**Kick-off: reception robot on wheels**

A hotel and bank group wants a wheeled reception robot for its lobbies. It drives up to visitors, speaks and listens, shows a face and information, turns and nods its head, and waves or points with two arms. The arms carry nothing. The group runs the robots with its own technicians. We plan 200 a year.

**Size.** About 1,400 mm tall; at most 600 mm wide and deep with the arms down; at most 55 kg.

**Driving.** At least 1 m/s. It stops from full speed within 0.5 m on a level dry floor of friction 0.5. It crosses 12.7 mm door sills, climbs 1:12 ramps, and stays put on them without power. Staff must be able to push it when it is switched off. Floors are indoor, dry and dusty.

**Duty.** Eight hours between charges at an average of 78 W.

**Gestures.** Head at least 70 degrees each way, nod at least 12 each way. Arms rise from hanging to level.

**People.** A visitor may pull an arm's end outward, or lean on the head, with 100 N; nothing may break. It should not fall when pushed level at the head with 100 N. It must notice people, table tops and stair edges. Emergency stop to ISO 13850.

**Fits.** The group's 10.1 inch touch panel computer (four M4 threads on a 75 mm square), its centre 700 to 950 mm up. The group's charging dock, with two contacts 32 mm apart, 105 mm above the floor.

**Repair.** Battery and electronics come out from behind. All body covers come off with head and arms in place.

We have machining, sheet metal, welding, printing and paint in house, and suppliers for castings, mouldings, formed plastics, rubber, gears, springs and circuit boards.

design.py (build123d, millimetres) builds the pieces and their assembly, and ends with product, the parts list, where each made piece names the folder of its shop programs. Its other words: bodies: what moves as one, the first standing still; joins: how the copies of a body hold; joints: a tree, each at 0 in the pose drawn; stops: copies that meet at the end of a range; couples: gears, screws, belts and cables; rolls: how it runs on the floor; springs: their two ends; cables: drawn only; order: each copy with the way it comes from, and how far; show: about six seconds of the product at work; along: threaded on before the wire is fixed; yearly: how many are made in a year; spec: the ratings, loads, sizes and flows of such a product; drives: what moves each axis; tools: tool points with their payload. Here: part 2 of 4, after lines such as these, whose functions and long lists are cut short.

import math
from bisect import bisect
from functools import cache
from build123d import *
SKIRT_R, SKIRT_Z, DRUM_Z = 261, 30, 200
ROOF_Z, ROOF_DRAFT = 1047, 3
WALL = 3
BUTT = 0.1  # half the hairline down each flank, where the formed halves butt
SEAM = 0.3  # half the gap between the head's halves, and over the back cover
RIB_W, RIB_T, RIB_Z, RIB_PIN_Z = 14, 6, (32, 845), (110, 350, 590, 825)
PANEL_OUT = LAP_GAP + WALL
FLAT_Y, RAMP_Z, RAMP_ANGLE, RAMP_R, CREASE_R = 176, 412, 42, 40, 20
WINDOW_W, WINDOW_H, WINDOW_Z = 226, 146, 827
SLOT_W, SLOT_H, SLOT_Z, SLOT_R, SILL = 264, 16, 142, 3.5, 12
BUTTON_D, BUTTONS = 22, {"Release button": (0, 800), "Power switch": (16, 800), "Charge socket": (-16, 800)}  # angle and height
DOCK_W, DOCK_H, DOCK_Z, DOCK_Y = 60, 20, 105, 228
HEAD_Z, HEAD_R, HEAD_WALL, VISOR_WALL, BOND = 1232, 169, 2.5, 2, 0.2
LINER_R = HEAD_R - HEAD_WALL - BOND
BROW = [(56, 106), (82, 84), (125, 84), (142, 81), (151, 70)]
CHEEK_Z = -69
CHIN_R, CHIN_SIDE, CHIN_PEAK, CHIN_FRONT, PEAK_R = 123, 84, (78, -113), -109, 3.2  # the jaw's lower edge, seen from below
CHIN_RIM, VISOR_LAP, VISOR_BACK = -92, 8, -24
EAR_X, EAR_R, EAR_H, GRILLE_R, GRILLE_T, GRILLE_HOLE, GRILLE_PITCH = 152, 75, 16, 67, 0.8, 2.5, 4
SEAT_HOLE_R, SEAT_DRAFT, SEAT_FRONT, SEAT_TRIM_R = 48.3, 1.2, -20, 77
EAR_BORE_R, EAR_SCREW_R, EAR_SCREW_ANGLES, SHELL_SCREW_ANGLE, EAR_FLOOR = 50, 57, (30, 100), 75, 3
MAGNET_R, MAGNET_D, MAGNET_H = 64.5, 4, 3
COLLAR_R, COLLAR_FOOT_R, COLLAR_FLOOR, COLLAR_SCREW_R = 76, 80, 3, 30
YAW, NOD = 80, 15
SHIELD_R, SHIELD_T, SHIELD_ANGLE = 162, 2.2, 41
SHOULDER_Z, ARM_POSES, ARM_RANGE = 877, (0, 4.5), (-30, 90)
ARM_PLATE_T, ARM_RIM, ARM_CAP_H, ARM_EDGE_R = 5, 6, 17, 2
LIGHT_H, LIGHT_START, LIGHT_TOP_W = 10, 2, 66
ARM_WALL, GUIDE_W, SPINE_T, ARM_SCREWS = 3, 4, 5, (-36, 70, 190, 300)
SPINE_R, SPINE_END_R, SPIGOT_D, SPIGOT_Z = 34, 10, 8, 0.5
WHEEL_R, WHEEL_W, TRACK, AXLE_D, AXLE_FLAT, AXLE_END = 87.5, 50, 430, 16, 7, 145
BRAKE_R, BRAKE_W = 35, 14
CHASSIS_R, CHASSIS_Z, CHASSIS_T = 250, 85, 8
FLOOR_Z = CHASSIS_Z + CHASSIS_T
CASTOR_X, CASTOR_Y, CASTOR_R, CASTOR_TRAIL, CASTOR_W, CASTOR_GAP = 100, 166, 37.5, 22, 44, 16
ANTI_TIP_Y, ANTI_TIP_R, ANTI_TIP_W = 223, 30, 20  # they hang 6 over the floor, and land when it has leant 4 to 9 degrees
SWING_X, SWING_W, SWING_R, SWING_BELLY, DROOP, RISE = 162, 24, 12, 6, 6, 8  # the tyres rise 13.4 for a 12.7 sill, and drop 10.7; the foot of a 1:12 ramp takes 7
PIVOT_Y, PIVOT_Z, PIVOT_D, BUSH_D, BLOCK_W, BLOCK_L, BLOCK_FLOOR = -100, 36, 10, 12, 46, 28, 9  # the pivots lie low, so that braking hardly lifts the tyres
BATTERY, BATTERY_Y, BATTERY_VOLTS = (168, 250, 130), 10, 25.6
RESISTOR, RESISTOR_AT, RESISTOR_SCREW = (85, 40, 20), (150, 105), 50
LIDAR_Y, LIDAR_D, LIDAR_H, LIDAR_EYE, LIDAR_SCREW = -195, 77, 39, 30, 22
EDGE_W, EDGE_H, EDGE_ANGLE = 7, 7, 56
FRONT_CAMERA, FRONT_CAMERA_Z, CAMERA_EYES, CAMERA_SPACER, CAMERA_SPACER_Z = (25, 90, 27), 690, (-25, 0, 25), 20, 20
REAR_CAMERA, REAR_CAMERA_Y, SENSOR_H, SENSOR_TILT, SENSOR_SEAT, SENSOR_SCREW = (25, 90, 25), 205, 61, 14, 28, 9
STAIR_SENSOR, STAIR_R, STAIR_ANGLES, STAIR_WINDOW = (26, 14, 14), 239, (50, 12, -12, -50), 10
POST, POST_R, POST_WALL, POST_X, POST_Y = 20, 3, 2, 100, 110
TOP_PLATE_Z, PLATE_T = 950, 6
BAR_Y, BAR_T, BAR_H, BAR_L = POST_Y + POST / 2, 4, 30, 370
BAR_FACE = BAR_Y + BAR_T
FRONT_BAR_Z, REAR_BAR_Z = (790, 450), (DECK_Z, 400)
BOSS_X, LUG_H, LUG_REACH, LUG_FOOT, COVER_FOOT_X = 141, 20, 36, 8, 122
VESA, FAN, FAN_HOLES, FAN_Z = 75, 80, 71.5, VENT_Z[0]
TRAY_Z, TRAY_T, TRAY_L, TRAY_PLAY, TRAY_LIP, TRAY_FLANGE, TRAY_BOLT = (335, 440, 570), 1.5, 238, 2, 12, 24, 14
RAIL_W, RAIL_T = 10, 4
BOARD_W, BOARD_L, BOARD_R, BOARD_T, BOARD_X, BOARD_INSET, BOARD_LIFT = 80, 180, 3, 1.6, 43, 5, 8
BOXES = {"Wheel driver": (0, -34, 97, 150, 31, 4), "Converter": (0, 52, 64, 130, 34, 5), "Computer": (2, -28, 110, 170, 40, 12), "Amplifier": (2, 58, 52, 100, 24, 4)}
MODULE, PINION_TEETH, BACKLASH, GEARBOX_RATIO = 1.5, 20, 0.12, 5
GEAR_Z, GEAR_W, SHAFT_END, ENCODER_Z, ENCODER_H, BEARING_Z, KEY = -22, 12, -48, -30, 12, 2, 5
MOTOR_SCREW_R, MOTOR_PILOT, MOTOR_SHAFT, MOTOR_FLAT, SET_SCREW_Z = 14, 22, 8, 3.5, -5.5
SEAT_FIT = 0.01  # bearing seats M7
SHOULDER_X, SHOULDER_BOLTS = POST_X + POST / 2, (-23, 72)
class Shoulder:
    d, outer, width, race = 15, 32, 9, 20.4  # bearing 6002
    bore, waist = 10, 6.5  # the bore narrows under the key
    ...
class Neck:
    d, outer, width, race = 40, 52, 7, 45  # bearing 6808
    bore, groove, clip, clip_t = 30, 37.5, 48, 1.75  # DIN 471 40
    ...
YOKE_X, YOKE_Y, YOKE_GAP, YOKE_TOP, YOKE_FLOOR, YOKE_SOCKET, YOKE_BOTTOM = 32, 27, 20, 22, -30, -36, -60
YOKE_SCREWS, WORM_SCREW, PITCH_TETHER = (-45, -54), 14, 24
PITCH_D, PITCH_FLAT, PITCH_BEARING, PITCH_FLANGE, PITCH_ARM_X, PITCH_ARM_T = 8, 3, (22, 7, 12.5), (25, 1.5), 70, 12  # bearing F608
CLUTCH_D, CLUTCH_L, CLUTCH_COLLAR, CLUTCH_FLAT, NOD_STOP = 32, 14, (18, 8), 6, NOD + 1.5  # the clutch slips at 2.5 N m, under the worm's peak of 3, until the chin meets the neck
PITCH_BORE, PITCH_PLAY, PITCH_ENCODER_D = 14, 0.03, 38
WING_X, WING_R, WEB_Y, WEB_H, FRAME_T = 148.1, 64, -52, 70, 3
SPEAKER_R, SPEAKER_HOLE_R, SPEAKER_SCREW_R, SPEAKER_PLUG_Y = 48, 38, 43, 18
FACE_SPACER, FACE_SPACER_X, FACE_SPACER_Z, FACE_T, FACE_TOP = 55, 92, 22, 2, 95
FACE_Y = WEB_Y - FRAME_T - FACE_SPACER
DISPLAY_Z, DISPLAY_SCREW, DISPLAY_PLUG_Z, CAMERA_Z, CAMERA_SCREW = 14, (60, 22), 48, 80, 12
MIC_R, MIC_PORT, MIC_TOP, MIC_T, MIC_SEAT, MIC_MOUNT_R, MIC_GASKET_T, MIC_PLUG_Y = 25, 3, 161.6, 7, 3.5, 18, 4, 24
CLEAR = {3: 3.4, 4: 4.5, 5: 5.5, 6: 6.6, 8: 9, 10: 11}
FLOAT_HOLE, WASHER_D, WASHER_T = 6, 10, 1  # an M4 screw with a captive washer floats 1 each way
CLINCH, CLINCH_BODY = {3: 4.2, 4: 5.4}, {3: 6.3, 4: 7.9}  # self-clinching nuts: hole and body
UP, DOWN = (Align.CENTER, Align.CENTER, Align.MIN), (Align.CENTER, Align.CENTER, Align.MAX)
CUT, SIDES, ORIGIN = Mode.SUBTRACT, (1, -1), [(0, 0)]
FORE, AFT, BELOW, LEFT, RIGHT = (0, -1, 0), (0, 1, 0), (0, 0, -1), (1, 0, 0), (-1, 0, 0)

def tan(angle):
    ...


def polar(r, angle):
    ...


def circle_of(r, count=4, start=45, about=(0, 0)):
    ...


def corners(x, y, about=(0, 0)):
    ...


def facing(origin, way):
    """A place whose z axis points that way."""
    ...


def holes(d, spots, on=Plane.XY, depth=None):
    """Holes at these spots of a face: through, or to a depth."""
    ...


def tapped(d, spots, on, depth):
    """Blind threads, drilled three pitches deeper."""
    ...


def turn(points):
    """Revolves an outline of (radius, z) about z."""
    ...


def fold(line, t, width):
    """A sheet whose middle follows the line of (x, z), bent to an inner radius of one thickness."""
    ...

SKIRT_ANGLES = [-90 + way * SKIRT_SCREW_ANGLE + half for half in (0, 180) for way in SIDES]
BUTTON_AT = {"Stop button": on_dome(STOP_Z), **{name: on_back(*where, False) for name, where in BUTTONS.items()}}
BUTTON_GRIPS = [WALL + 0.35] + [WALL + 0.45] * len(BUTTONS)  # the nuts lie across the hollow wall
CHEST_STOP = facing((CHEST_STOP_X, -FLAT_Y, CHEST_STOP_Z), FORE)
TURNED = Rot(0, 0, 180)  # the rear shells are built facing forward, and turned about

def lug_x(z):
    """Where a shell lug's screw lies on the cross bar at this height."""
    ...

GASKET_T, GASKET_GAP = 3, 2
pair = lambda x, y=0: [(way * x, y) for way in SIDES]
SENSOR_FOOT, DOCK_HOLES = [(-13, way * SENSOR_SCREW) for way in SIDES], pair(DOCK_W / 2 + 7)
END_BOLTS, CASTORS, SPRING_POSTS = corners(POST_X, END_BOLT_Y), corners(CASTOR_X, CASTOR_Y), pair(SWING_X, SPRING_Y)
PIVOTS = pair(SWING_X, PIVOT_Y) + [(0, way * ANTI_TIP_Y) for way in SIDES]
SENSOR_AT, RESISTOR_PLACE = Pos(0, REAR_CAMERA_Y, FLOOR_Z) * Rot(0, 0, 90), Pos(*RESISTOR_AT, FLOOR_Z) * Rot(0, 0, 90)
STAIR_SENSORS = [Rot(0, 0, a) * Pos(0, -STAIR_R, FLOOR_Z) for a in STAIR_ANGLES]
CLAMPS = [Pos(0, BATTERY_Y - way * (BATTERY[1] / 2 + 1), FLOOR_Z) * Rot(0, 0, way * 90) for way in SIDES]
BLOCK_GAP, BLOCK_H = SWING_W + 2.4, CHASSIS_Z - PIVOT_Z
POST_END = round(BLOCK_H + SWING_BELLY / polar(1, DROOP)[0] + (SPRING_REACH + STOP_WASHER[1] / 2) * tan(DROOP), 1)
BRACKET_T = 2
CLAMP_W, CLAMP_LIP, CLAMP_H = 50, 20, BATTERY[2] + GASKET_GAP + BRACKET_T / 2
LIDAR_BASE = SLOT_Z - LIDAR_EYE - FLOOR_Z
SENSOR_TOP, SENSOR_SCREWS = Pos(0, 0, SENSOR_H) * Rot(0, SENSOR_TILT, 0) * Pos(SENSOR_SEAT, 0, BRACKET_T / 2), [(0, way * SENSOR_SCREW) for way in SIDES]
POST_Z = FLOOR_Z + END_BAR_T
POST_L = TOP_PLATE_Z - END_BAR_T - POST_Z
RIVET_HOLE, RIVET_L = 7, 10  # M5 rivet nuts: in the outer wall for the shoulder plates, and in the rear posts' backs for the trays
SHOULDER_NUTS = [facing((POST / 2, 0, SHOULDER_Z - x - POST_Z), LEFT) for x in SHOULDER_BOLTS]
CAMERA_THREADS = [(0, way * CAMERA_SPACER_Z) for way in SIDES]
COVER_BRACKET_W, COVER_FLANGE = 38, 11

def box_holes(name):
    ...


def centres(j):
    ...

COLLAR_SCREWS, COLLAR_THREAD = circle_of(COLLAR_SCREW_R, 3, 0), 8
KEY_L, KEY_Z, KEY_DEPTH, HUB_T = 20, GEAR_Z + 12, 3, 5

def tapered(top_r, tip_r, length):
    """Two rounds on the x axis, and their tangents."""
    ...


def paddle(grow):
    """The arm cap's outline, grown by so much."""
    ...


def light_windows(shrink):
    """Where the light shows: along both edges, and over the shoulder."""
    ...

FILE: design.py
ARM_SPOTS, ARM_BOSS_D, ARM_THREAD = [(x, 0) for x in ARM_SCREWS], 12, 11.7
HUB_HOLE, COUNTERSINK = Shoulder.hub_d + 0.2, 9


def make_arm_plate():
    with BuildPart() as p:
        extrude(paddle(ARM_RIM), ARM_PLATE_T, dir=(0, 0, -1))
        holes(HUB_HOLE, ORIGIN)
        with Locations(Plane((0, 0, -ARM_PLATE_T), (1, 0, 0), (0, 0, -1))), Locations(ARM_SPOTS):
            CounterSinkHole(CLEAR[4] / 2, COUNTERSINK / 2, counter_sink_angle=90)
    return p.part


def make_arm_spine():
    with BuildPart() as p:
        with BuildSketch():
            add(tapered(SPINE_R, SPINE_END_R, ARM_SCREWS[-1]))
            add(tapered(SPINE_R, SPINE_END_R, -ARM_SCREWS[0]), rotation=180)
        extrude(amount=SPINE_T)
        holes(SPIGOT_D + 0.3, ARM_SPOTS)
        holes(CLEAR[4], circle_of(Shoulder.hub_screw_r))
        holes(Shoulder.bore, ORIGIN)
    return p.part


def make_arm_cap():
    with BuildPart() as p:
        extrude(paddle(0), ARM_CAP_H, dir=(0, 0, 1))
        fillet(p.edges().group_by(Axis.Z)[-1], ARM_EDGE_R)
        extrude(paddle(-ARM_WALL), ARM_CAP_H - ARM_WALL, dir=(0, 0, 1), mode=CUT)
        extrude(light_windows(0), LIGHT_H, mode=CUT)
        with Locations([(x, y, SPINE_T) for x, y in ARM_SPOTS]):
            Cylinder(ARM_BOSS_D / 2, ARM_CAP_H - ARM_WALL - SPINE_T, align=UP)
            Cylinder(SPIGOT_D / 2, SPINE_T - SPIGOT_Z, align=DOWN)
        tapped(4, ARM_SPOTS, Plane((0, 0, SPIGOT_Z), (1, 0, 0), (0, 0, -1)), ARM_THREAD)
    return p.part


def make_light_guide():
    """A band inside the cap's wall, with three tongues that fill its windows."""
    with BuildPart() as p:
        with BuildSketch():
            add(paddle(-1))
            add(light_windows(0.2), mode=Mode.INTERSECT)
            add(paddle(-ARM_WALL - 0.2))
            add(paddle(-ARM_WALL - GUIDE_W), mode=CUT)
        extrude(amount=LIGHT_H)
    return p.part


# ---------------------------------------------------------------- neck and head

COLLAR_BASE = TOP_PLATE_Z + Neck.length
COLLAR_RIM = round(HEAD_Z - COLLAR_BASE - math.sqrt((HEAD_R + 1) ** 2 - COLLAR_R**2), 1)
COLLAR_HEM = round(ROOF_Z + PANEL_OUT + 1 - COLLAR_BASE, 1)
COLLAR = [(Neck.neck / 2 + 1, 0), (COLLAR_FOOT_R - 4, 0), (COLLAR_FOOT_R - 4, COLLAR_HEM), (COLLAR_FOOT_R, COLLAR_HEM, 0.5), (COLLAR_FOOT_R, COLLAR_HEM + 2),
          (COLLAR_R, COLLAR_RIM - 0.5), (COLLAR_R - 1, COLLAR_RIM - 0.5), (COLLAR_R - 3, COLLAR_RIM - 2), (COLLAR_R - 3, COLLAR_FLOOR), (Neck.neck / 2 + 1, COLLAR_FLOOR)]


def make_neck_collar():
    with BuildPart() as p:
        turn(COLLAR)
        holes(CLEAR[3], COLLAR_SCREWS)
    return p.part


def ball(r, mode=Mode.ADD):
    """A ball whose poles lie at the ears."""
    Sphere(r, rotation=(0, 90, 0), mode=mode)


def bowl(r, t, rim):
    """The bottom of a hollow ball, up to the height of its rim."""
    with BuildSketch(Plane.XZ, mode=Mode.PRIVATE) as section:
        Circle(r)
        Circle(r - t, mode=CUT)
        with Locations((0, rim)):
            Rectangle(r, r, align=(Align.MIN, Align.MAX), mode=Mode.INTERSECT)
    revolve(section.sketch, Axis.Z)


def visor_opening():
    with BuildSketch(Plane.XZ, mode=Mode.PRIVATE) as s:
        edge = BROW + [(200, BROW[-1][1]), (200, CHEEK_Z)]
        with BuildLine():
            Polyline(edge + [(-x, z) for x, z in edge[::-1]], close=True)
        make_face()
        for (x, z), r in zip(BROW, (10, 25, 100, 20)):
            fillet([v for v in s.vertices() if abs(abs(v.X) - x) + abs(v.Y - z) < 0.01], r)
    return s.sketch


def chin_opening():
    """The jaw's lower edge: round behind, and in front a smile between two peaks."""
    (px, py), sy = CHIN_PEAK, -math.sqrt(CHIN_R**2 - CHIN_SIDE**2)
    with BuildSketch(mode=Mode.PRIVATE) as s:
        with BuildLine():
            ThreePointArc((CHIN_SIDE, sy), (0, CHIN_R), (-CHIN_SIDE, sy))
            ThreePointArc((px, py), (0, CHIN_FRONT), (-px, py))
            for way in SIDES:
                Line((way * CHIN_SIDE, sy), (way * px, py))
        make_face()
        fillet(s.vertices().group_by(Axis.Y)[0], PEAK_R)
    return s.sketch


def seat_opening():
    """An ear's seat closes round the speaker's rim, and is cut away in front for the visor"""
    with BuildSketch(Plane.YZ, mode=Mode.PRIVATE) as s:
        Circle(SEAT_TRIM_R)
        with Locations((SEAT_FRONT, 0)):
            Rectangle(SEAT_TRIM_R, 2 * SEAT_TRIM_R, align=(Align.MAX, Align.CENTER), mode=Mode.INTERSECT)
        fillet(s.vertices(), 3.2)
        Circle(SEAT_HOLE_R)
    return s.sketch


EAR_SCREWS = [polar(EAR_SCREW_R, way * a) for way in SIDES for a in EAR_SCREW_ANGLES]
SHELL_SCREWS = [polar(EAR_SCREW_R, way * SHELL_SCREW_ANGLE) for way in SIDES]
MIC_HOLES, MIC_SCREWS = circle_of(MIC_R, 6, 0), circle_of(12, 3, 30)


def head_skin(off, up):
    """The upper or lower half of the ball as a solid, off outside its face, with a drafted flat for each ear."""
    with BuildPart(mode=Mode.PRIVATE) as p:
        ball(HEAD_R + off)
        with BuildSketch(Plane.XZ):
            Polygon(*((way * (EAR_X + off - z * tan(SEAT_DRAFT)), up * z) for way, z in ((1, SEAM), (1, 200), (-1, 200), (-1, SEAM))), align=None)
        extrude(amount=200, both=True, mode=Mode.INTERSECT)
    return p.part


def head_half(up):
    """Two screws hold each half to the head frame; the ears then clamp it, and draw its drafted seats flat."""
    with BuildPart() as p:
        add(head_skin(0, up))
        add(head_skin(-HEAD_WALL, up), mode=CUT)
        extrude(Pos(0, SEAT_FRONT) * visor_opening(), 200, dir=FORE, mode=CUT)
        for way in SIDES:
            extrude(Pos(way * (EAR_X - 10), 0) * seat_opening(), 20, dir=(way, 0, 0), mode=CUT)
        holes(CLEAR[3], [(y, z) for y, z in EAR_SCREWS + SHELL_SCREWS if z * up > 0], Plane.YZ)
        if up > 0:
            holes(MIC_PORT, MIC_HOLES)
        else:
            extrude(Pos(0, 0, CHIN_RIM) * chin_opening(), 100, dir=BELOW, mode=CUT)
    return p.part


def make_crown():
    return head_half(1)


def make_jaw():
    return head_half(-1)


def make_visor():
    """It is bonded behind the jaw's edge, and the crown closes over it."""
    with BuildPart() as p:
        ball(LINER_R)
        ball(LINER_R - VISOR_WALL, CUT)
        with Locations((0, VISOR_BACK, CHEEK_Z - VISOR_LAP)):
            Box(2 * EAR_X - 0.6, 200, BROW[0][1] - CHEEK_Z + 2 * VISOR_LAP, align=(Align.CENTER, Align.MAX, Align.MIN), mode=Mode.INTERSECT)
    return p.part


NECK_SLOT_W = Neck.neck + 6
NECK_SLOT = (NECK_SLOT_W + 2 * round(LINER_R * math.sin(math.radians(NOD))), NECK_SLOT_W)


def make_chin():
    """The bowl that closes the head below. The neck tube passes through its slot, whose ends stop the nod 1.5 degrees past its range."""
    with BuildPart() as p:
        bowl(LINER_R, HEAD_WALL, CHIN_RIM)
        with BuildSketch():
            SlotOverall(*NECK_SLOT, rotation=90)
        extrude(amount=-200, mode=CUT)
    return p.part


SHIELD_RIM, SHIELD_HOLE = -round(polar(SHIELD_R, SHIELD_ANGLE)[0]), Neck.d + 0.4


def make_neck_shield():
    """It lies between the neck tube's shoulder and the sleeve, and closes the chin's slot as the head nods"""
    with BuildPart() as p:
        bowl(SHIELD_R, SHIELD_T, SHIELD_RIM)
        holes(SHIELD_HOLE, ORIGIN)
    return p.part


SLEEVE_D, SLEEVE_WALL = 45, 2
SLEEVE_L = round(YOKE_BOTTOM + math.sqrt((SHIELD_R - SHIELD_T) ** 2 - (SLEEVE_D / 2) ** 2) - 0.1, 1)


def make_shield_sleeve():
    return ring(SLEEVE_D - 2 * SLEEVE_WALL, SLEEVE_D, SLEEVE_L)


EAR_RING = [(EAR_BORE_R, 0), (EAR_R - 3, 0), (EAR_R, 0.5), (EAR_R, EAR_H - 7), (GRILLE_R + 3, EAR_H - 0.7), (GRILLE_R + 2, EAR_H), (GRILLE_R + 0.3, EAR_H), (GRILLE_R + 0.3, EAR_H - 1),
            (MAGNET_R - 3.5, EAR_H - 1), (MAGNET_R - 3.5, EAR_FLOOR), (EAR_BORE_R, EAR_FLOOR)]
MAGNETS, SHELL_SCREW_ROOM = circle_of(MAGNET_R, 3, 0), 6.5


def make_ear_ring():
    with BuildPart() as p:
        turn(EAR_RING)
        holes(CLEAR[3], EAR_SCREWS)
        holes(SHELL_SCREW_ROOM, SHELL_SCREWS)
        holes(MAGNET_D + 0.1, MAGNETS, Plane.XY.offset(EAR_H - 1), MAGNET_H)
        with Locations([(x, y, EAR_H - 1 - MAGNET_H) for x, y in MAGNETS]):
            Cone(0, MAGNET_D / 2 + 0.05, 0.3 * MAGNET_D, align=DOWN, mode=CUT)
    return p.part


GRILLE_SECTORS = 6
GRILLE_RINGS = [circle_of(k * GRILLE_PITCH, GRILLE_SECTORS * k, 0) for k in range(1, int((MAGNET_R - 2) / GRILLE_PITCH) + 1)]


def make_ear_grille():
    spots = sum(GRILLE_RINGS, ORIGIN)
    with BuildPart() as p:
        perforated = Face(Wire.make_circle(GRILLE_R), [Wire.make_circle(GRILLE_HOLE / 2, Plane((x, y, 0))) for x, y in spots])
        extrude(perforated, GRILLE_T, dir=(0, 0, 1))
    return p.part


WORM_SCREWS, DRIVER_HOLE, TETHER_THREAD, FLANGE_SEAT = corners(WORM_SCREW, WORM_SCREW), 7, 7, PITCH_FLANGE[0] + 0.4


def make_yoke():
    with BuildPart() as p:
        with Locations((0, 0, YOKE_BOTTOM)):
            Box(2 * YOKE_X, 2 * YOKE_Y, YOKE_TOP - YOKE_BOTTOM, align=UP)
        with BuildSketch(Plane.XZ):
            with Locations((0, YOKE_FLOOR)):
                RectangleRounded(2 * YOKE_GAP, 100, 8.5, align=(Align.CENTER, Align.MIN))
        extrude(amount=YOKE_Y, both=True, mode=CUT)
        holes(Neck.d, ORIGIN, Plane.XY.offset(YOKE_SOCKET), 30)
        holes(Neck.bore, ORIGIN)
        holes(PITCH_BEARING[0] - SEAT_FIT, ORIGIN, Plane.YZ)
        for way in SIDES:
            holes(FLANGE_SEAT, ORIGIN, Plane((way * YOKE_X, 0, 0), z_dir=(way, 0, 0)), PITCH_FLANGE[1])
        holes(CLEAR[3], WORM_SCREWS, Plane.YZ.offset(YOKE_X), YOKE_X)
        holes(DRIVER_HOLE, WORM_SCREWS, Plane.YZ, YOKE_X)
        tapped(4, [(0, -PITCH_TETHER)], Plane((-YOKE_X, 0, 0), (0, -1, 0), (-1, 0, 0)), TETHER_THREAD)
        holes(CLEAR[4], [(0, z) for z in YOKE_SCREWS], Plane.XZ.offset(YOKE_Y), 12)  # in front, where a driver reaches them under the face display
    return p.part


# The clips lie in the open, outside the yoke's cheeks. On the left the shaft runs on through the clutch, and on the right it ends in the sleeve.
PITCH_END, CLIP_T, PITCH_FLAT_X = PITCH_ARM_X + PITCH_ARM_T, 0.9, YOKE_X + 1.5
CLUTCH_END = PITCH_END + CLUTCH_L + CLUTCH_COLLAR[1]
pitch_half = lambda end: [(PITCH_D / 2, YOKE_X), (3.5, YOKE_X), (3.5, YOKE_X + CLIP_T + 0.05), (PITCH_D / 2, YOKE_X + CLIP_T + 0.05), (PITCH_D / 2, end, 0.5), (0, end)]
PITCH_SHAFT = [(r, -z, *c) for r, z, *c in pitch_half(PITCH_END)[::-1]] + pitch_half(CLUTCH_END)


def make_pitch_shaft():
    with BuildPart() as p:
        turn(PITCH_SHAFT)
        with Locations((PITCH_FLAT, 0, PITCH_FLAT_X)):
            Box(2, PITCH_D, CLUTCH_END, align=(Align.MIN, Align.CENTER, Align.MIN), mode=CUT)
    return p.part


RUNNING_BORE, SPIGOT_R, PITCH_SLEEVE_L = PITCH_D + 0.05, (PITCH_BORE - PITCH_PLAY) / 2, PITCH_END - PITCH_FLAT_X
PITCH_SLEEVE = [(RUNNING_BORE / 2, 0, 0.3), (SPIGOT_R, 0, 0.3), (SPIGOT_R, PITCH_SLEEVE_L, 0.3), (RUNNING_BORE / 2, PITCH_SLEEVE_L, 0.3)]


def make_pitch_sleeve():
    """It carries the right arm and the encoder's hub, so the encoder still reads the head when the clutch has slipped"""
    with BuildPart() as p:
        turn(PITCH_SLEEVE)
    return p.part


PITCH_ARM_R, PITCH_ARM_SCREW, PITCH_ARM_THREAD = 16, 10, 11


def make_pitch_arm():
    with BuildPart() as p:
        with BuildSketch():
            with BuildLine():
                Polyline((0, PITCH_ARM_R), (WEB_Y, PITCH_ARM_R), (WEB_Y, -PITCH_ARM_R), (0, -PITCH_ARM_R))
                ThreePointArc((0, -PITCH_ARM_R), (PITCH_ARM_R, 0), (0, PITCH_ARM_R))
            make_face()
        extrude(amount=PITCH_ARM_T)
        holes(PITCH_BORE, ORIGIN)
        holes(5, ORIGIN, Plane((0, PITCH_ARM_R, PITCH_ARM_T / 2), z_dir=(0, 1, 0)), PITCH_ARM_R)
        tapped(4, pair(PITCH_ARM_SCREW), Plane((WEB_Y, 0, PITCH_ARM_T / 2), (0, 1, 0), (-1, 0, 0)), PITCH_ARM_THREAD)
    return p.part


# The head frame lies with its web level: its z is the head's y.
HEAD_FRAME = [(way * (WING_X - FRAME_T / 2), z) for way, z in ((-1, WING_R), (-1, WEB_Y - FRAME_T / 2), (1, WEB_Y - FRAME_T / 2), (1, WING_R))]
WING_THREADS = [(z, y) for y, z in EAR_SCREWS + SHELL_SCREWS] + circle_of(SPEAKER_SCREW_R)
WEB_THREADS, WEB_HOLES = corners(FACE_SPACER_X, FACE_SPACER_Z), corners(PITCH_ARM_X + PITCH_ARM_T / 2, PITCH_ARM_SCREW)


def make_head_frame():
    with BuildPart() as p:
        fold(HEAD_FRAME, FRAME_T, 2 * WING_R)
        with BuildSketch(Plane.YZ):
            Circle(WING_R)
            with Locations((0, -SPEAKER_HOLE_R)):
                Rectangle(2 * WING_R, 40, align=(Align.CENTER, Align.MAX), mode=CUT)
            Rectangle(WEB_H, 70, align=(Align.CENTER, Align.MAX))
            Circle(SPEAKER_HOLE_R, mode=CUT)
        extrude(amount=200, both=True, mode=Mode.INTERSECT)
        holes(3, WING_THREADS, Plane.YZ)
        holes(CLINCH[4], WEB_THREADS)
        holes(CLEAR[4], WEB_HOLES)
    return p.part


DISPLAY_SCREWS, CAMERA_SCREWS = corners(*DISPLAY_SCREW), pair(CAMERA_SCREW, CAMERA_Z)


def make_face_plate():
    with BuildPart() as p:
        with BuildSketch():
            RectangleRounded(2 * FACE_SPACER_X + 16, WEB_H, 5)
            RectangleRounded(50, FACE_TOP, 5, align=(Align.CENTER, Align.MIN))
        extrude(amount=FACE_T)
        holes(CLEAR[4], WEB_THREADS)
        holes(CLEAR[3], DISPLAY_SCREWS + CAMERA_SCREWS)
        holes(14, [(0, DISPLAY_PLUG_Z), (0, CAMERA_Z)])
    return p.part


under_crown = lambda r: round(math.sqrt((HEAD_R - HEAD_WALL) ** 2 - r**2) - MIC_TOP + MIC_SEAT - 0.1, 2)
MIC_MOUNT, MIC_PILOT = [(0, 0), (MIC_MOUNT_R, 0, 0.5), (MIC_MOUNT_R, under_crown(MIC_MOUNT_R)), (MIC_MOUNT_R - 12, under_crown(MIC_MOUNT_R - 12)), (0, under_crown(MIC_MOUNT_R - 12))], 2.3


def make_microphone_mount():
    """It is bonded under the crown's top, on a jig that enters the ports"""
    with BuildPart() as p:
        turn(MIC_MOUNT)
        holes(MIC_PILOT, MIC_SCREWS)
    return p.part


def make_microphone_gasket():
    with BuildPart() as p:
        add(ring(2 * MIC_R - 7, 2 * MIC_R + 7, MIC_GASKET_T))
        holes(MIC_PORT, MIC_HOLES)
    return p.part


# ---------------------------------------------------------------- bought parts


def ring(bore, outside, height):
    with BuildPart() as p:
        Cylinder(outside / 2, height, align=UP)
        holes(bore, ORIGIN)
    return p.part


CAP_HEAD, ACROSS_FLATS = {3: 5.5, 4: 7, 5: 8.5, 6: 10, 8: 13}, {5: 8, 6: 10, 8: 13, 10: 16}


def hexagon(flats, z, height, mode=Mode.ADD):
    with BuildSketch(Plane.XY.offset(z), mode=Mode.PRIVATE) as s:
        RegularPolygon(flats / 2, 6, major_radius=False)
    extrude(s.sketch, height, mode=mode)


@cache
def make_fastener(name):
    kind, size = name.split(" M")
    d, length = (int(n) for n in (size + "x0").split("x")[:2])
    r = d / 2
    shank = [(0, -length), (r, -length, 0.1 * d), (r, 0)]
    with BuildPart() as p:
        if kind == "ISO4762":
            turn(shank + [(CAP_HEAD[d] / 2, 0), (CAP_HEAD[d] / 2, d, 0.08 * d), (0, d)])
            hexagon(0.8 * d, d, -0.55 * d, CUT)
        elif kind == "washer screw":
            turn([(0, WASHER_T - length), (r, WASHER_T - length, 0.1 * d), (r, 0), (WASHER_D / 2, 0), (WASHER_D / 2, WASHER_T), (CAP_HEAD[d] / 2, WASHER_T), (CAP_HEAD[d] / 2, WASHER_T + d, 0.08 * d), (0, WASHER_T + d)])
            hexagon(0.8 * d, WASHER_T + d, -0.55 * d, CUT)
        elif kind == "ISO7380":
            turn(shank + [(0.95 * d, 0), (0.95 * d, 0.08 * d), (0.76 * d, 0.34 * d), (0.4 * d, 0.55 * d), (0, 0.55 * d)])
            hexagon(0.62 * d, 0.55 * d, -0.35 * d, CUT)
        elif kind == "ISO10642":
            turn(shank[:2] + [(r, -0.62 * d), (1.12 * d, 0), (0, 0)])
            hexagon(0.62 * d, 0, -0.4 * d, CUT)
        elif kind == "ISO4026":
            turn(shank + [(0, 0)])
            hexagon(r, 0, -r, CUT)
        elif kind == "ISO7040":
            height = {5: 4.7, 6: 5.2, 8: 6.8, 10: 8.4}[d]
            hexagon(ACROSS_FLATS[d], 0, height)
            Cylinder(0.45 * ACROSS_FLATS[d], height + 0.3 * d, align=UP)
            holes(d, ORIGIN)
        elif kind == "STANDOFF":
            turn([(r, 0), (2.1, 0), (2.1, length), (r, length)])
        elif kind == "CLINCH":
            turn([(r, -0.9), (CLINCH[d] / 2, -0.9), (CLINCH[d] / 2, 0), (CLINCH_BODY[d] / 2, 0), (CLINCH_BODY[d] / 2, r), (r, r)])
        elif kind == "hex spacer":
            hexagon(7, 0, length)
            Cylinder(r, 6, align=DOWN)
            holes(d, ORIGIN, Plane.XY.offset(length), 10)
    return p.part

def make_rivet_nut():
    with BuildPart() as p:
        turn([(2.6, 0), (RIVET_HOLE / 2, 0), (RIVET_HOLE / 2, -RIVET_L, 0.3), (2.5, -RIVET_L), (2.5, -4), (2.6, -4)])
    return p.part


def make_tapping_screw():
    with BuildPart() as p:
        turn([(0, -9.5), (0.3, -9.5), (1.45, -7.2), (1.45, 0), (2.75, 0), (2.75, 2.4, 1), (0, 2.4)])
    return p.part


def make_dowel(d, length):
    with BuildPart() as p:
        turn([(0, 0), (d / 2, 0, 0.5), (d / 2, length, 0.5), (0, length)])
    return p.part


def make_magnet():
    with BuildPart() as p:
        Cylinder(MAGNET_D / 2, MAGNET_H, align=UP)
    return p.part


def make_key():
    with BuildPart() as p:
        with BuildSketch():
            SlotOverall(KEY_L, KEY)
        extrude(amount=KEY)
    return p.part


def make_clip(groove, outside, t, gap):
    with BuildPart() as p:
        add(ring(groove, outside, t))
        Box(outside, gap, 3 * t, align=(Align.MIN, Align.CENTER, Align.CENTER), mode=CUT)
    return p.part


def make_bush():
    with BuildPart() as p:
        turn([(PIVOT_D / 2 + 0.025, 1), (9, 1), (9, 0), (BUSH_D / 2, 0), (BUSH_D / 2, -10, 0.3), (PIVOT_D / 2 + 0.025, -10)])
    return p.part


def make_grommet():
    """One is squeezed into each end of a shoulder's cable way."""
    r = Shoulder.bore / 2 + 0.2
    with BuildPart() as p:
        turn([(3, -SPINE_T), (r, -SPINE_T, 0.5), (r, 0), (6.5, 0), (6.5, 1), (3, 1, 0.5)])
    return p.part


BRAKE_PLUG = (BRAKE_R - 0.5, 0, -WHEEL_W / 2 - 1 - BRAKE_W / 2)


def make_hub_stator():
    """The axle, with its flat toward +x, and the winding and the brake that it carries."""
    reach, face = TRACK / 2 - AXLE_END, -WHEEL_W / 2 - 1
    with BuildPart() as p:
        turn([(0, -reach), (AXLE_D / 2, -reach, 0.5), (AXLE_D / 2, face - BRAKE_W), (BRAKE_R, face - BRAKE_W, 1), (BRAKE_R, face, 1), (AXLE_D / 2, face),
              (AXLE_D / 2, -14), (58, -14), (58, 14), (AXLE_D / 2, 14), (AXLE_D / 2, 21), (0, 21)])
        with Locations((AXLE_FLAT, 0, face - BRAKE_W - 1)):
            Box(5, AXLE_D, reach, align=(Align.MIN, Align.CENTER, Align.MAX), mode=CUT)
        socket(facing(BRAKE_PLUG, LEFT), (8, 7))
    return p.part


def make_hub_rotor():
    w, r = WHEEL_W / 2, AXLE_D / 2 + 0.05
    with BuildPart() as p:
        turn([(r, -w), (22, -w), (28, 4 - w), (68, 4 - w), (68, w - 4), (28, w - 4), (22, w), (0, w), (0, 21.5), (r, 21.5), (r, 14.5), (58.5, 14.5), (58.5, -14.5), (r, -14.5)])
    return p.part


def make_tyre():
    with BuildPart() as p:
        Cylinder(WHEEL_R, WHEEL_W - 4)
        fillet(p.edges().filter_by(GeomType.CIRCLE), 12)
        holes(136, ORIGIN)
    return p.part


CASTOR_RACE, CASTOR_AXLE_D = CHASSIS_Z - 7, 12


def make_castor_stem():
    with BuildPart() as p:
        turn([(0, CASTOR_RACE - 20), (5, CASTOR_RACE - 20), (5, CASTOR_RACE - 17), (4, CASTOR_RACE - 17), (4, CASTOR_RACE), (18, CASTOR_RACE), (18, CHASSIS_Z - 3), (10, CHASSIS_Z - 3), (10, CHASSIS_Z), (5, CHASSIS_Z), (5, CHASSIS_Z + 22, 1), (0, CHASSIS_Z + 22)])
    return p.part


def make_castor_fork():
    """The body between the twin wheels."""
    with BuildPart() as p:
        with BuildSketch(Plane.YZ):
            Polygon((-10, CASTOR_RACE - 0.1), (-10, CASTOR_R + 12), (CASTOR_TRAIL - 6, CASTOR_R - 12), (CASTOR_TRAIL + 12, CASTOR_R - 12), (CASTOR_TRAIL + 12, CASTOR_R + 12), (12, CASTOR_RACE - 0.1), align=None)
        extrude(amount=CASTOR_GAP / 2 - 0.2, both=True)
        with Locations((0, 0, CASTOR_RACE - 0.1)):
            Cylinder(18, 2, align=DOWN)
        holes(CASTOR_AXLE_D + 0.1, [(CASTOR_TRAIL, CASTOR_R)], Plane.YZ)
        holes(8.2, ORIGIN, Plane.XY.offset(CASTOR_RACE), 17)
        holes(10.2, ORIGIN, Plane.XY.offset(CASTOR_RACE - 16.9), 3.2)
    return p.part


def make_castor_wheel():
    with BuildPart() as p:
        with Locations([(0, 0, way * (CASTOR_W + CASTOR_GAP) / 4) for way in SIDES]):
            Cylinder(CASTOR_R, (CASTOR_W - CASTOR_GAP) / 2)
        fillet(p.edges().filter_by(GeomType.CIRCLE), 5)
        Cylinder(CASTOR_AXLE_D / 2, CASTOR_GAP)
    return p.part


def make_anti_tip_wheel():
    with BuildPart() as p:
        Cylinder(ANTI_TIP_R, ANTI_TIP_W)
        fillet(p.edges().filter_by(GeomType.CIRCLE), 4)
        Cylinder(10, BLOCK_GAP - 0.4)
        holes(PIVOT_D + 0.1, ORIGIN)
    return p.part


SOCKET = 6


def socket(at, size=(10, 8)):
    """A keyed socket that stands on a face."""
    with Locations(at):
        Box(*size, SOCKET, align=UP)
        with Locations((0, size[1] / 2, 0)):
            Box(2, 2, SOCKET, align=UP)


BATTERY_PLUG, BATTERY_DATA = ((x, BATTERY[1] / 2, BATTERY[2] - 20) for x, _ in pair(52))


def make_battery():
    with BuildPart() as p:
        Box(*BATTERY, align=UP)
        fillet(p.edges().filter_by(Axis.Z), 8)
        with Locations((0, 0, BATTERY[2])):
            Box(25, 160, 3, align=UP)  # its carrying strap, lying flat
        socket(Plane(BATTERY_PLUG, RIGHT, AFT).location, (22, 12))
        socket(Plane(BATTERY_DATA, RIGHT, AFT).location)
    return p.part


def make_lidar():
    with BuildPart() as p:
        turn([(0, 0), (LIDAR_D / 2, 0, 1), (LIDAR_D / 2, 20, 2), (33, 20), (32, LIDAR_H, 2), (0, LIDAR_H)])
        holes(3, corners(LIDAR_SCREW, LIDAR_SCREW), Plane((0, 0, 0), (1, 0, 0), (0, 0, -1)), 6)
        socket(facing((LIDAR_D / 2 - 1, 0, 10), (1, 0, 0)))
    return p.part


def footed(w, length, h, spots):
    """A case on a flange with two screw holes."""
    Box(w, length, h, align=UP)
    Box(2 * spots[0][0] + 10, min(length, 16), 3, align=UP)
    holes(CLEAR[4], spots)


RESISTOR_PLUG = (12 - RESISTOR[0] / 2, 0, RESISTOR[2])


def make_resistor():
    with BuildPart() as p:
        footed(*RESISTOR, pair(RESISTOR_SCREW))
        socket(Pos(RESISTOR_PLUG))
    return p.part


def make_stair_sensor():
    """Its eye lies between its two threads, and it has a socket of the bus at each end."""
    with BuildPart() as p:
        Box(*STAIR_SENSOR, align=UP)
        holes(6, ORIGIN, -Plane.XY, 0.5)
        holes(3, pair(SENSOR_SCREW), -Plane.XY, 6)
        for way in SIDES:
            socket(facing((way * STAIR_SENSOR[0] / 2, 0, STAIR_SENSOR[2] / 2), (way, 0, 0)), (8, 7))
    return p.part


def make_rear_camera():
    """It looks along +x, with two threads below and its socket behind."""
    depth, _, h = REAR_CAMERA
    with BuildPart() as p:
        Box(*REAR_CAMERA, align=UP)
        holes(14, [(y, h / 2) for y in CAMERA_EYES], Plane.YZ.offset(depth / 2), 0.5)
        holes(3, SENSOR_SCREWS, -Plane.XY, 5)
        socket(facing((-depth / 2, 0, h / 2), RIGHT), (8, 7))
    return p.part


FRONT_CAMERA_PLUG = (0, 7 - FRONT_CAMERA[1] / 2, 0)


def make_front_camera():
    """It stands upright and looks along z, with two threads and its socket behind."""
    with BuildPart() as p:
        Box(*FRONT_CAMERA, align=UP)
        holes(14, [(0, y) for y in CAMERA_EYES], Plane.XY.offset(FRONT_CAMERA[2]), 0.5)
        holes(4, CAMERA_THREADS, -Plane.XY, 8)
        socket(facing(FRONT_CAMERA_PLUG, BELOW), (8, 7))
    return p.part


EDGE_PLUG = (*polar(CHASSIS_R + EDGE_W / 2, EDGE_ANGLE - 92), EDGE_H)


def make_safety_edge():
    """A rubber switch strip, bent round the chassis' front rim."""
    with BuildPart() as p:
        with BuildSketch(Plane.XZ.rotated((0, 0, -90 - EDGE_ANGLE))) as s:
            with Locations((CHASSIS_R, 0)):
                Rectangle(EDGE_W, EDGE_H, align=Align.MIN)
            chamfer(s.vertices().group_by(Axis.X)[-1], 1)
        revolve(axis=Axis.Z, revolution_arc=2 * EDGE_ANGLE)
        socket(Pos(EDGE_PLUG) * Rot(0, 0, EDGE_ANGLE - 2), (8, 4))
    return p.part


DOCK_NOSE, DOCK_L, DOCK_PLUG_X = SKIRT_R - DOCK_Y, 24, 22


def make_dock_block():
    """The eye that homes on the dock's beacon lies between the contacts."""
    with BuildPart() as p:
        footed(DOCK_W, DOCK_L, DOCK_Z - FLOOR_Z + DOCK_H / 2, DOCK_HOLES)
        with Locations((0, 0, DOCK_Z - FLOOR_Z)):
            Box(DOCK_W, DOCK_NOSE, DOCK_H, align=(Align.CENTER, Align.MIN, Align.CENTER))
        with Locations([(way * 16, DOCK_NOSE, DOCK_Z - FLOOR_Z) for way in SIDES]):
            Box(20, 4, 14)
        holes(8, [(0, DOCK_Z - FLOOR_Z)], Plane((0, DOCK_NOSE, 0), RIGHT, AFT), 0.5)
        for way, size in zip(SIDES, ((14, 9), (10, 8))):
            socket(Plane((way * DOCK_PLUG_X, -DOCK_L / 2, DOCK_Z - FLOOR_Z), LEFT, FORE).location, size)
    return p.part


def box_socket(name, k):
    """The place of a box's socket, on its tray."""
    _, x, w, length, h, count = BOXES[name]
    return Vector(x + (k - (count - 1) / 2) * (w - 4) / count, length / 2 - 8, h)


def make_box(name):
    _, x, w, length, h, count = BOXES[name]
    with BuildPart() as p:
        with Locations((x, 0)):
            Box(w, length, h, align=UP)
            Box(w, length + 20, 2, align=UP)
        with Locations(Pos(x, -10, h)), GridLocations(8, 0, int(w / 8) - 1, 1):
            Box(4, length - 30, 4, align=DOWN, mode=CUT)
        holes(CLEAR[3], box_holes(name))
        for k in range(count):
            socket(Pos(box_socket(name, k)), (8, 8))
    return p.part


SCREEN_DEPTH, SCREEN_PLUGS = FLAT_Y - WALL - GASKET_GAP - BAR_FACE, pair(68, -68)


def make_screen():
    """It fills the chest's opening. Its back lies at z = 0, with VESA 75 threads"""
    with BuildPart() as p:
        Box(200, 120, 20, align=UP)
        with BuildSketch(Plane.XY.offset(16)):
            RectangleRounded(WINDOW_W + 28, WINDOW_H + 28, 6)
        extrude(amount=SCREEN_DEPTH - 16)
        with Locations((0, 0, SCREEN_DEPTH)):
            Box(WINDOW_W + 1, WINDOW_H + 1, GASKET_GAP - 0.2, align=UP)
        holes(4, corners(VESA / 2, VESA / 2), Plane((0, 0, 0), (1, 0, 0), (0, 0, -1)), 9)
        for x, y in SCREEN_PLUGS:
            socket(facing((x, y, 16), (0, 0, -1)))
    return p.part


def make_fan():
    with BuildPart() as p:
        with BuildSketch():
            RectangleRounded(FAN, FAN, 4)
            Circle(FAN / 2 - 2, mode=CUT)
        extrude(amount=25)
        Cylinder(16, 24, align=UP)
        Box(FAN - 2, 4, 3, align=UP)
        Box(4, FAN - 2, 3, align=UP)
        with Locations((0, 0, 14)), PolarLocations(25, 7):
            Box(22, 20, 1.2, rotation=(40, 0, 0))
        holes(CLEAR[4], corners(FAN_HOLES / 2, FAN_HOLES / 2))
    return p.part


BUTTON_DEPTH = 40


def make_barrel(top):
    """A 22 mm panel unit: its flange lies on the panel, and its terminals face inward."""
    with BuildPart() as p:
        turn([(0, -BUTTON_DEPTH), (10, -BUTTON_DEPTH), (10, -16), (BUTTON_D / 2, -15), (BUTTON_D / 2, 0), (14, 0), (14, 3, 1), (8, 3), (8, top), (0, top)])
    return p.part


def make_stop_head():
    with BuildPart() as p:
        turn([(0, 10), (12, 10), (20, 15), (20, 22, 2), (0, 24)])
    return p.part


def make_panel_nut():
    with BuildPart() as p:
        hexagon(25, 0, 4)
        holes(BUTTON_D, ORIGIN)
    return p.part


MOTOR_L, MOTOR_PLUG = 68, (21, 0, 58)


def make_gearmotor():
    """NEMA 17 stepper on a 36 mm planetary gearbox."""
    with BuildPart() as p:
        with BuildSketch(Plane.XY.offset(28)) as s:
            Rectangle(42, 42)
            chamfer(s.vertices(), 4)
        extrude(amount=MOTOR_L - 28)
        Cylinder(18, 28, align=UP)
        Cylinder(MOTOR_PILOT / 2, 2, align=DOWN)
        holes(3, circle_of(MOTOR_SCREW_R), Plane((0, 0, 0), (1, 0, 0), (0, 0, -1)), 8)
        holes(MOTOR_SHAFT + 0.1, ORIGIN, Plane.XY.offset(10), 15)
        socket(facing(MOTOR_PLUG, (1, 0, 0)))
    return p.part


def make_motor_shaft():
    with BuildPart() as p:
        turn([(0, -25), (MOTOR_SHAFT / 2 - 0.01, -25, 0.5), (MOTOR_SHAFT / 2 - 0.01, 9.9), (0, 9.9)])
        with Locations((MOTOR_FLAT, 0, -6)):
            Box(2, MOTOR_SHAFT, 20, align=(Align.MIN, Align.CENTER, Align.MAX), mode=CUT)
    return p.part


def make_encoder(bore, outside, tether):
    """A hollow absolute encoder's case, with its torque tab toward +y and its socket toward -y."""
    with BuildPart() as p:
        Cylinder(outside / 2, ENCODER_H, align=DOWN)
        with Locations((0, tether / 2)):
            Box(12, tether + 12, 2, align=DOWN)
        holes(bore + 8.2, ORIGIN)
        holes(CLEAR[4], [(0, tether)])
        socket(facing((0, 1 - outside / 2, -ENCODER_H / 2), (0, -1, 0)), (8, 8))
    return p.part


HUB_WALL, HUB_SCREW_Z = 4, -ENCODER_H - 3


def make_encoder_hub(bore):
    """Its set screw lies toward -y."""
    with BuildPart() as p:
        turn([(bore / 2 + 0.01, -1.5, 0.3), (bore / 2 + HUB_WALL, -1.5), (bore / 2 + HUB_WALL, HUB_SCREW_Z - 3), (bore / 2 + 0.01, HUB_SCREW_Z - 3)])
        holes(3, [(0, HUB_SCREW_Z)], Plane.XZ.offset(bore / 2 + HUB_WALL), HUB_WALL + 1)
    return p.part


WORM_W, WORM_DROP, WORM_END = 34, -20, 86


def make_worm_motor():
    """Its face lies at x = 0, with the hollow output on the x axis."""
    with BuildPart() as p:
        with BuildSketch(Plane.YZ):
            with Locations((2, -7)):
                RectangleRounded(48, 58, 6)
        extrude(amount=WORM_W)
        with Locations(facing((WORM_W / 2, 26, WORM_DROP), (0, 1, 0))):
            Cylinder(15, WORM_END - 26, align=UP)
        holes(14.2, ORIGIN, Plane.YZ)
        holes(18, ORIGIN, -Plane.YZ, PITCH_FLAT_X - YOKE_X)
        holes(3, WORM_SCREWS, Plane((0, 0, 0), (0, 1, 0), (-1, 0, 0)), 10)
        socket(Pos(WORM_W / 2, 10, 22))
    return p.part


def make_worm_output():
    with BuildPart() as p:
        with BuildSketch(Plane.YZ.offset(2)):
            Circle(7)
            with BuildSketch(mode=CUT):
                Circle(PITCH_D / 2 + 0.02)
                with Locations((0, PITCH_FLAT + 0.02)):
                    Rectangle(PITCH_D, 2, align=(Align.CENTER, Align.MIN), mode=CUT)
        extrude(amount=WORM_W - 3)
    return p.part


def make_pitch_bearing():
    """The outer ring, whose flange stops in the yoke's counterbore."""
    (outside, width, race), (flange, t) = PITCH_BEARING, PITCH_FLANGE
    with BuildPart() as p:
        turn([(race / 2 + 0.3, 0), (outside / 2, 0, 0.3), (outside / 2, width - t), (flange / 2, width - t), (flange / 2, width), (race / 2 + 0.3, width)])
    return p.part


CLUTCH_FACE, CLUTCH_DISC = PITCH_ARM_T + CLUTCH_L, (CLUTCH_D / 2 - 2, PITCH_ARM_T + 2, PITCH_ARM_T + CLUTCH_L - 2)
CLUTCH_SCREW_Z = CLUTCH_FACE + CLUTCH_COLLAR[1] / 2


def make_clutch_housing():
    (r, low, high), bore = CLUTCH_DISC, RUNNING_BORE / 2
    with BuildPart() as p:
        turn([(bore, 0), (SPIGOT_R, 0, 0.3), (SPIGOT_R, PITCH_ARM_T), (CLUTCH_D / 2, PITCH_ARM_T, 0.5), (CLUTCH_D / 2, CLUTCH_FACE, 0.5), (CLUTCH_COLLAR[0] / 2 + 0.1, CLUTCH_FACE),
              (CLUTCH_COLLAR[0] / 2 + 0.1, high), (r + 0.1, high), (r + 0.1, low), (bore, low)])
        with Locations((0, CLUTCH_FLAT, 0)):
            Box(PITCH_BORE, 2, PITCH_ARM_T, align=(Align.CENTER, Align.MIN, Align.MIN), mode=CUT)
    return p.part


def make_clutch_hub():
    (r, low, high), collar, bore = CLUTCH_DISC, CLUTCH_COLLAR[0] / 2, PITCH_D / 2 + 0.01
    with BuildPart() as p:
        turn([(bore, low), (r, low), (r, high), (collar, high), (collar, CLUTCH_FACE + CLUTCH_COLLAR[1], 0.5), (bore, CLUTCH_FACE + CLUTCH_COLLAR[1])])
        holes(4, [(0, CLUTCH_SCREW_Z)], Plane((0, collar, 0), RIGHT, AFT), collar)
    return p.part


SPEAKER_DEPTH = 36


def make_speaker():
    with BuildPart() as p:
        turn([(0, -SPEAKER_DEPTH), (24, -SPEAKER_DEPTH, 1), (24, -20), (SPEAKER_HOLE_R - 1, -5), (SPEAKER_HOLE_R - 1, 0), (SPEAKER_R, 0), (SPEAKER_R, 2), (39, 2), (37, 5), (34, 5), (32, 1), (11, -12), (6, -8), (0, -7)])
        holes(CLEAR[3], circle_of(SPEAKER_SCREW_R))
        socket(facing((SPEAKER_PLUG_Y, 0, -SPEAKER_DEPTH), BELOW), (7, 7))
    return p.part


BACK = Plane((0, 0, 0), (1, 0, 0), (0, 0, -1))


def make_face_display():
    with BuildPart() as p:
        with Locations((0, DISPLAY_Z)):
            Box(165, 100, 8, align=UP)
        holes(3, DISPLAY_SCREWS, BACK, 6)
        socket(facing((0, DISPLAY_PLUG_Z, 0), (0, 0, -1)), (8, 7))
    return p.part


def make_camera():
    with BuildPart() as p:
        Box(32, 30, 12, align=UP)
        Cylinder(6, 24, align=UP)
        holes(3, pair(CAMERA_SCREW), BACK, 6)
        socket(facing((0, 0, 0), (0, 0, -1)), (8, 7))
    return p.part


def make_microphones():
    with BuildPart() as p:
        Cylinder(32, MIC_T, align=DOWN)
        holes(MIC_PORT, MIC_HOLES, depth=1)
        holes(CLEAR[3], MIC_SCREWS)
        holes(2 * MIC_MOUNT_R + 0.4, ORIGIN, depth=MIC_SEAT)
        socket(facing((0, MIC_PLUG_Y, -MIC_T), BELOW), (6, 6))
    return p.part


STRIP_L, STRIP_T = 290, 2


def make_light_strip():
    """Its back is stuck to the spine's edge at y = 0, and it shines toward +y, into the light guide."""
    with BuildPart() as p:
        Box(STRIP_L, STRIP_T, SPINE_T, align=(Align.CENTER, Align.MIN, Align.CENTER))
    return p.part


# ---------------------------------------------------------------- where every copy lies

FLIP = Rot(180, 0, 0)


def frame(origin, x, z):
    return Plane(origin, x, z).location


def row(base, spots, z=0, flip=False):
    """Places at these spots of a face; a fastener's z points the way that it comes from."""
    return [b * Pos(x, y, z) * (FLIP if flip else Pos()) for b in (base if isinstance(base, list) else [base]) for x, y in spots]


WORLD, HEAD = Pos(), Pos(0, 0, HEAD_Z)
HUBS = [frame((way * TRACK / 2, 0, WHEEL_R), (0, 0, 1), (way, 0, 0)) for way in SIDES]
FRONT_BARS = [frame((0, -BAR_Y, z), (1, 0, 0), (0, -1, 0)) for z in FRONT_BAR_Z]
REAR_BARS = [frame((0, BAR_Y, z), (-1, 0, 0), (0, 1, 0)) for z in REAR_BAR_Z]
LUGS = [frame((a * lug_x(z), b * BAR_FACE, z), (a, 0, 0), (0, 0, a * b)) for b, heights in ((-1, FRONT_BAR_Z), (1, REAR_BAR_Z)) for z in heights for a in SIDES]
COVER_BRACKETS = [frame((0, BAR_FACE, z), (a, 0, 0), (0, 1, 0)) for z in REAR_BAR_Z for a in SIDES]
TRAYS = [Pos(0, 0, z) for z in TRAY_Z]
TRAY_BOLTS = [facing((way * POST_X, BAR_Y, z + TRAY_BOLT), AFT) for z in TRAY_Z for way in SIDES]
RIBS = [frame((0, b * (BUTT + RIB_T / 2) + a * RIB_T / 2, 0), (a, 0, 0), (0, -a, 0)) for b in (-1, 1) for a in SIDES]
HOOK_Z = REAR_BAR_Z[1] + COVER_BRACKET_W / 2
REAR_CAMERA_AT, FRONT_CAMERA_AT = SENSOR_AT * SENSOR_TOP, frame((0, -BAR_FACE - CAMERA_SPACER, FRONT_CAMERA_Z), LEFT, FORE)
PINS = [(x, y, -1 if x < 0 else 1) for x, y in PIVOTS]  # and the side that each goes in from
BOARD_Z = TRAY_Z[1] - TRAY_T + BOARD_LIFT
SCREEN = frame((0, -BAR_FACE, WINDOW_Z), (1, 0, 0), (0, -1, 0))
FAN_AT = REAR_BARS[0] * Pos(0, FAN_Z - REAR_BAR_Z[0], 0) * FLIP
POSTS = [frame((a * POST_X, b * POST_Y, POST_Z), (a, 0, 0), (0, 0, 1)) for a in SIDES for b in SIDES]
UNIT_HOLES = [at for name, box in BOXES.items() for at in row(TRAYS[box[0]], box_holes(name))]

# The three geared joints: left shoulder, right shoulder, neck.
KINDS = (Shoulder, Shoulder, Neck)
FIXED = [frame((way * SHOULDER_X, 0, SHOULDER_Z), (0, 0, -1), (way, 0, 0)) for way in SIDES] + [frame((0, 0, TOP_PLATE_Z), (0, 1, 0), (0, 0, 1))]
ANGLES = (-ARM_POSES[0], ARM_POSES[1], 0)
TURNING = [at * Rot(0, 0, a) for at, a in zip(FIXED, ANGLES)]
MOTORS = [at * Pos(centres(j), 0, PLATE_T) for at, j in zip(FIXED, KINDS)]
ROTORS = [at * Rot(0, 0, 180 / PINION_TEETH - a * j.teeth / PINION_TEETH) for at, a, j in zip(MOTORS, ANGLES, KINDS)]
ARMS = [at * Pos(0, 0, Shoulder.seat) for at in TURNING[:2]]
SPINE_LEAN = math.degrees(math.acos((SPINE_R - SPINE_END_R) / ARM_SCREWS[-1]))
STRIPS = [Pos(ARM_SCREWS[-1] / 2, 0, SPINE_T / 2) * Rot(0, 0, way * SPINE_LEAN - 90) * Pos(0, (SPINE_R + SPINE_END_R) / 2, 0) for way in SIDES]
seats = lambda at, j: [at * Pos(0, 0, z) for z in (BEARING_Z, j.length - 1 - j.width)]

ACROSS = [HEAD * frame((0, 0, 0), (0, 1, 0), (way, 0, 0)) for way in SIDES]  # z toward the left ear, and toward the right
EARS, WINGS = [at * Pos(0, 0, EAR_X) for at in ACROSS], [at * Pos(0, 0, WING_X) for at in ACROSS]
FORWARD = HEAD * frame((0, 0, 0), (1, 0, 0), (0, -1, 0))
FACE = FORWARD * Pos(0, 0, FACE_T - FACE_Y)
PITCH_ENCODER = HEAD * frame((-YOKE_X, 0, 0), (0, -1, 0), (1, 0, 0))
CLUTCH = ACROSS[0] * Pos(0, 0, PITCH_ARM_X)
SHELL_SCREW_X = EAR_X - (SHELL_SCREWS[0][1] - 2) * tan(SEAT_DRAFT)

AT = {
    "Chassis plate": [Pos(0, 0, CHASSIS_Z)],
    "Castor stem": row(WORLD, CASTORS), "Castor fork": row(WORLD, CASTORS),
    "Castor wheel": [Pos(x, y + CASTOR_TRAIL, CASTOR_R) * Rot(0, 90, 0) for x, y in CASTORS],
    "Pivot block": row(WORLD, PIVOTS, CHASSIS_Z, True), "Swing arm": row(WORLD, PIVOTS[:2], PIVOT_Z), "Anti-tip wheel": [facing((x, y, PIVOT_Z), LEFT) for x, y in PIVOTS[2:]],
    "Pivot bush": [facing((a * SWING_X + b * SWING_W / 2, PIVOT_Y, PIVOT_Z), (b, 0, 0)) for a in SIDES for b in SIDES],
    "Pivot pin": [facing((x + way * 22.5, y, PIVOT_Z), (-way, 0, 0)) for x, y, way in PINS],
    "Hub stator": HUBS, "Hub rotor": HUBS, "Tyre": HUBS,
    "Axle cap": row(WORLD, pair(SWING_X), WHEEL_R + AXLE_FLAT),
    "Wheel spring": row(WORLD, SPRING_POSTS, PIVOT_Z + SWING_R), "Spring post": row(WORLD, SPRING_POSTS, CHASSIS_Z, True), "Stop washer": row(WORLD, SPRING_POSTS, CHASSIS_Z - POST_END, True),
    "Skirt bracket": [Rot(0, 0, a) * Pos(0, 0, FLOOR_Z) for a in SKIRT_ANGLES], "Safety edge": [Pos(0, 0, CHASSIS_Z + (CHASSIS_T - EDGE_H) / 2)],
    "Lidar bracket": [Pos(0, LIDAR_Y, FLOOR_Z)], "Lidar": [Pos(0, LIDAR_Y, FLOOR_Z + LIDAR_BASE)],
    "Sensor bracket": [SENSOR_AT], "Stair sensor": STAIR_SENSORS, "Rear camera": [REAR_CAMERA_AT], "Dock block": [Pos(0, DOCK_Y, FLOOR_Z)], "Braking resistor": [RESISTOR_PLACE],
    "Front camera": [FRONT_CAMERA_AT], "Camera gasket": row(FRONT_CAMERA_AT, ORIGIN, FRONT_CAMERA[2]),
    "Battery": [Pos(0, BATTERY_Y, FLOOR_Z)], "Battery clamp": CLAMPS, "Battery pad": row(CLAMPS, [(CLAMP_LIP / 2 + 2, 0)], CLAMP_H - BRACKET_T / 2, True),
    "Post": POSTS, "Rivet nut": [post * at for post in POSTS for at in SHOULDER_NUTS] + TRAY_BOLTS, "End bar": row([Pos(0, 0, FLOOR_Z), Pos(0, 0, POST_Z + POST_L)], pair(POST_X)),
    "Screen bar": FRONT_BARS[:1], "Front bar": FRONT_BARS[1:], "Fan bar": REAR_BARS[:1], "Rear bar": REAR_BARS[1:],
    "Tray rail": [frame((way * (POST_X - (POST + RAIL_W) / 2), -TRAY_L / 2, z - TRAY_T - RAIL_T / 2), LEFT, AFT) for way in SIDES for z in TRAY_Z],
    "Unit tray": [at * Rot(0, 0, 90) for at in TRAYS[::2]], "Board tray": [TRAYS[1] * Rot(0, 0, 90)], **{name: [TRAYS[box[0]]] for name, box in BOXES.items()},
    "Power board": [Pos(BOARD_X, 0, BOARD_Z)], "Motion board": [Pos(-BOARD_X, 0, BOARD_Z)],
    "Fan": [FAN_AT], "Touch screen": [SCREEN], "Screen gasket": [SCREEN * Pos(0, 0, SCREEN_DEPTH)],
    "Upper cover bracket": COVER_BRACKETS[:2], "Lower cover bracket": COVER_BRACKETS[2:],
    "Shoulder plate": FIXED[:2], "Shoulder housing": FIXED[:2], "Shoulder shaft": TURNING[:2], "Shoulder gear": TURNING[:2],
    "Top plate": FIXED[2:], "Neck housing": FIXED[2:], "Neck tube": TURNING[2:], "Neck gear": TURNING[2:],
    "Shoulder bearing outer": seats(FIXED[0], Shoulder) + seats(FIXED[1], Shoulder), "Shoulder bearing inner": seats(TURNING[0], Shoulder) + seats(TURNING[1], Shoulder),
    "Neck bearing outer": seats(FIXED[2], Neck), "Neck bearing inner": seats(FIXED[2], Neck),
    "Shoulder circlip": row(TURNING[:2], ORIGIN, GEAR_Z - Shoulder.clip_t), "Neck circlip": row(TURNING[2], ORIGIN, GEAR_Z - Neck.clip_t),
    "Shoulder encoder": row(FIXED[:2], ORIGIN, ENCODER_Z), "Shoulder encoder hub": row(TURNING[:2], ORIGIN, ENCODER_Z),
    "Neck encoder": row(FIXED[2], ORIGIN, ENCODER_Z), "Neck encoder hub": row(FIXED[2], ORIGIN, ENCODER_Z),
    "Gear key": [at * frame((j.d / 2 - KEY_DEPTH, 0, KEY_Z), (0, 0, 1), (1, 0, 0)) for at, j in zip(TURNING, KINDS)],
    "Stop pin": [at * Pos(*polar(j.pin_r, a), GEAR_Z + 1) for at, j, a in zip(TURNING, KINDS, Shoulder.pins + Neck.pins)],
    "Gearmotor": MOTORS, "Gearmotor shaft": ROTORS, "Pinion": row(ROTORS, ORIGIN, -PLATE_T),
    "Felt ring": row(FIXED[:2], ORIGIN, Shoulder.length),
    "Arm plate": ARMS, "Arm spine": ARMS, "Grommet": [at for arm, shaft in zip(ARMS, TURNING) for at in (arm * Pos(0, 0, SPINE_T), shaft * Pos(0, 0, SHAFT_END) * FLIP)], "Arm cap": ARMS, "Light guide": ARMS, "Light strip": [at * strip for at in ARMS for strip in STRIPS],
    "Body front": [WORLD], "Body rear": [TURNED], "Front panel": [WORLD], "Shoulder deck": [TURNED], "Back cover": [TURNED],
    "Slot sill": [Pos(0, 0, SLOT_Z - SLOT_H / 2)], "Upper shell lug": LUGS[:2] + LUGS[4:6], "Lower shell lug": LUGS[2:4] + LUGS[6:], "Panel boss": row(FRONT_BARS, pair(BOSS_X), BAR_T),
    **{name: [at] for name, at in BUTTON_AT.items()}, "Stop button": [BUTTON_AT["Stop button"], CHEST_STOP], "Stop head": [BUTTON_AT["Stop button"], CHEST_STOP],
    "Panel nut": [at * Pos(0, 0, -grip) * FLIP for at, grip in zip(BUTTON_AT.values(), BUTTON_GRIPS)] + [CHEST_STOP * Pos(0, 0, -WALL) * FLIP],
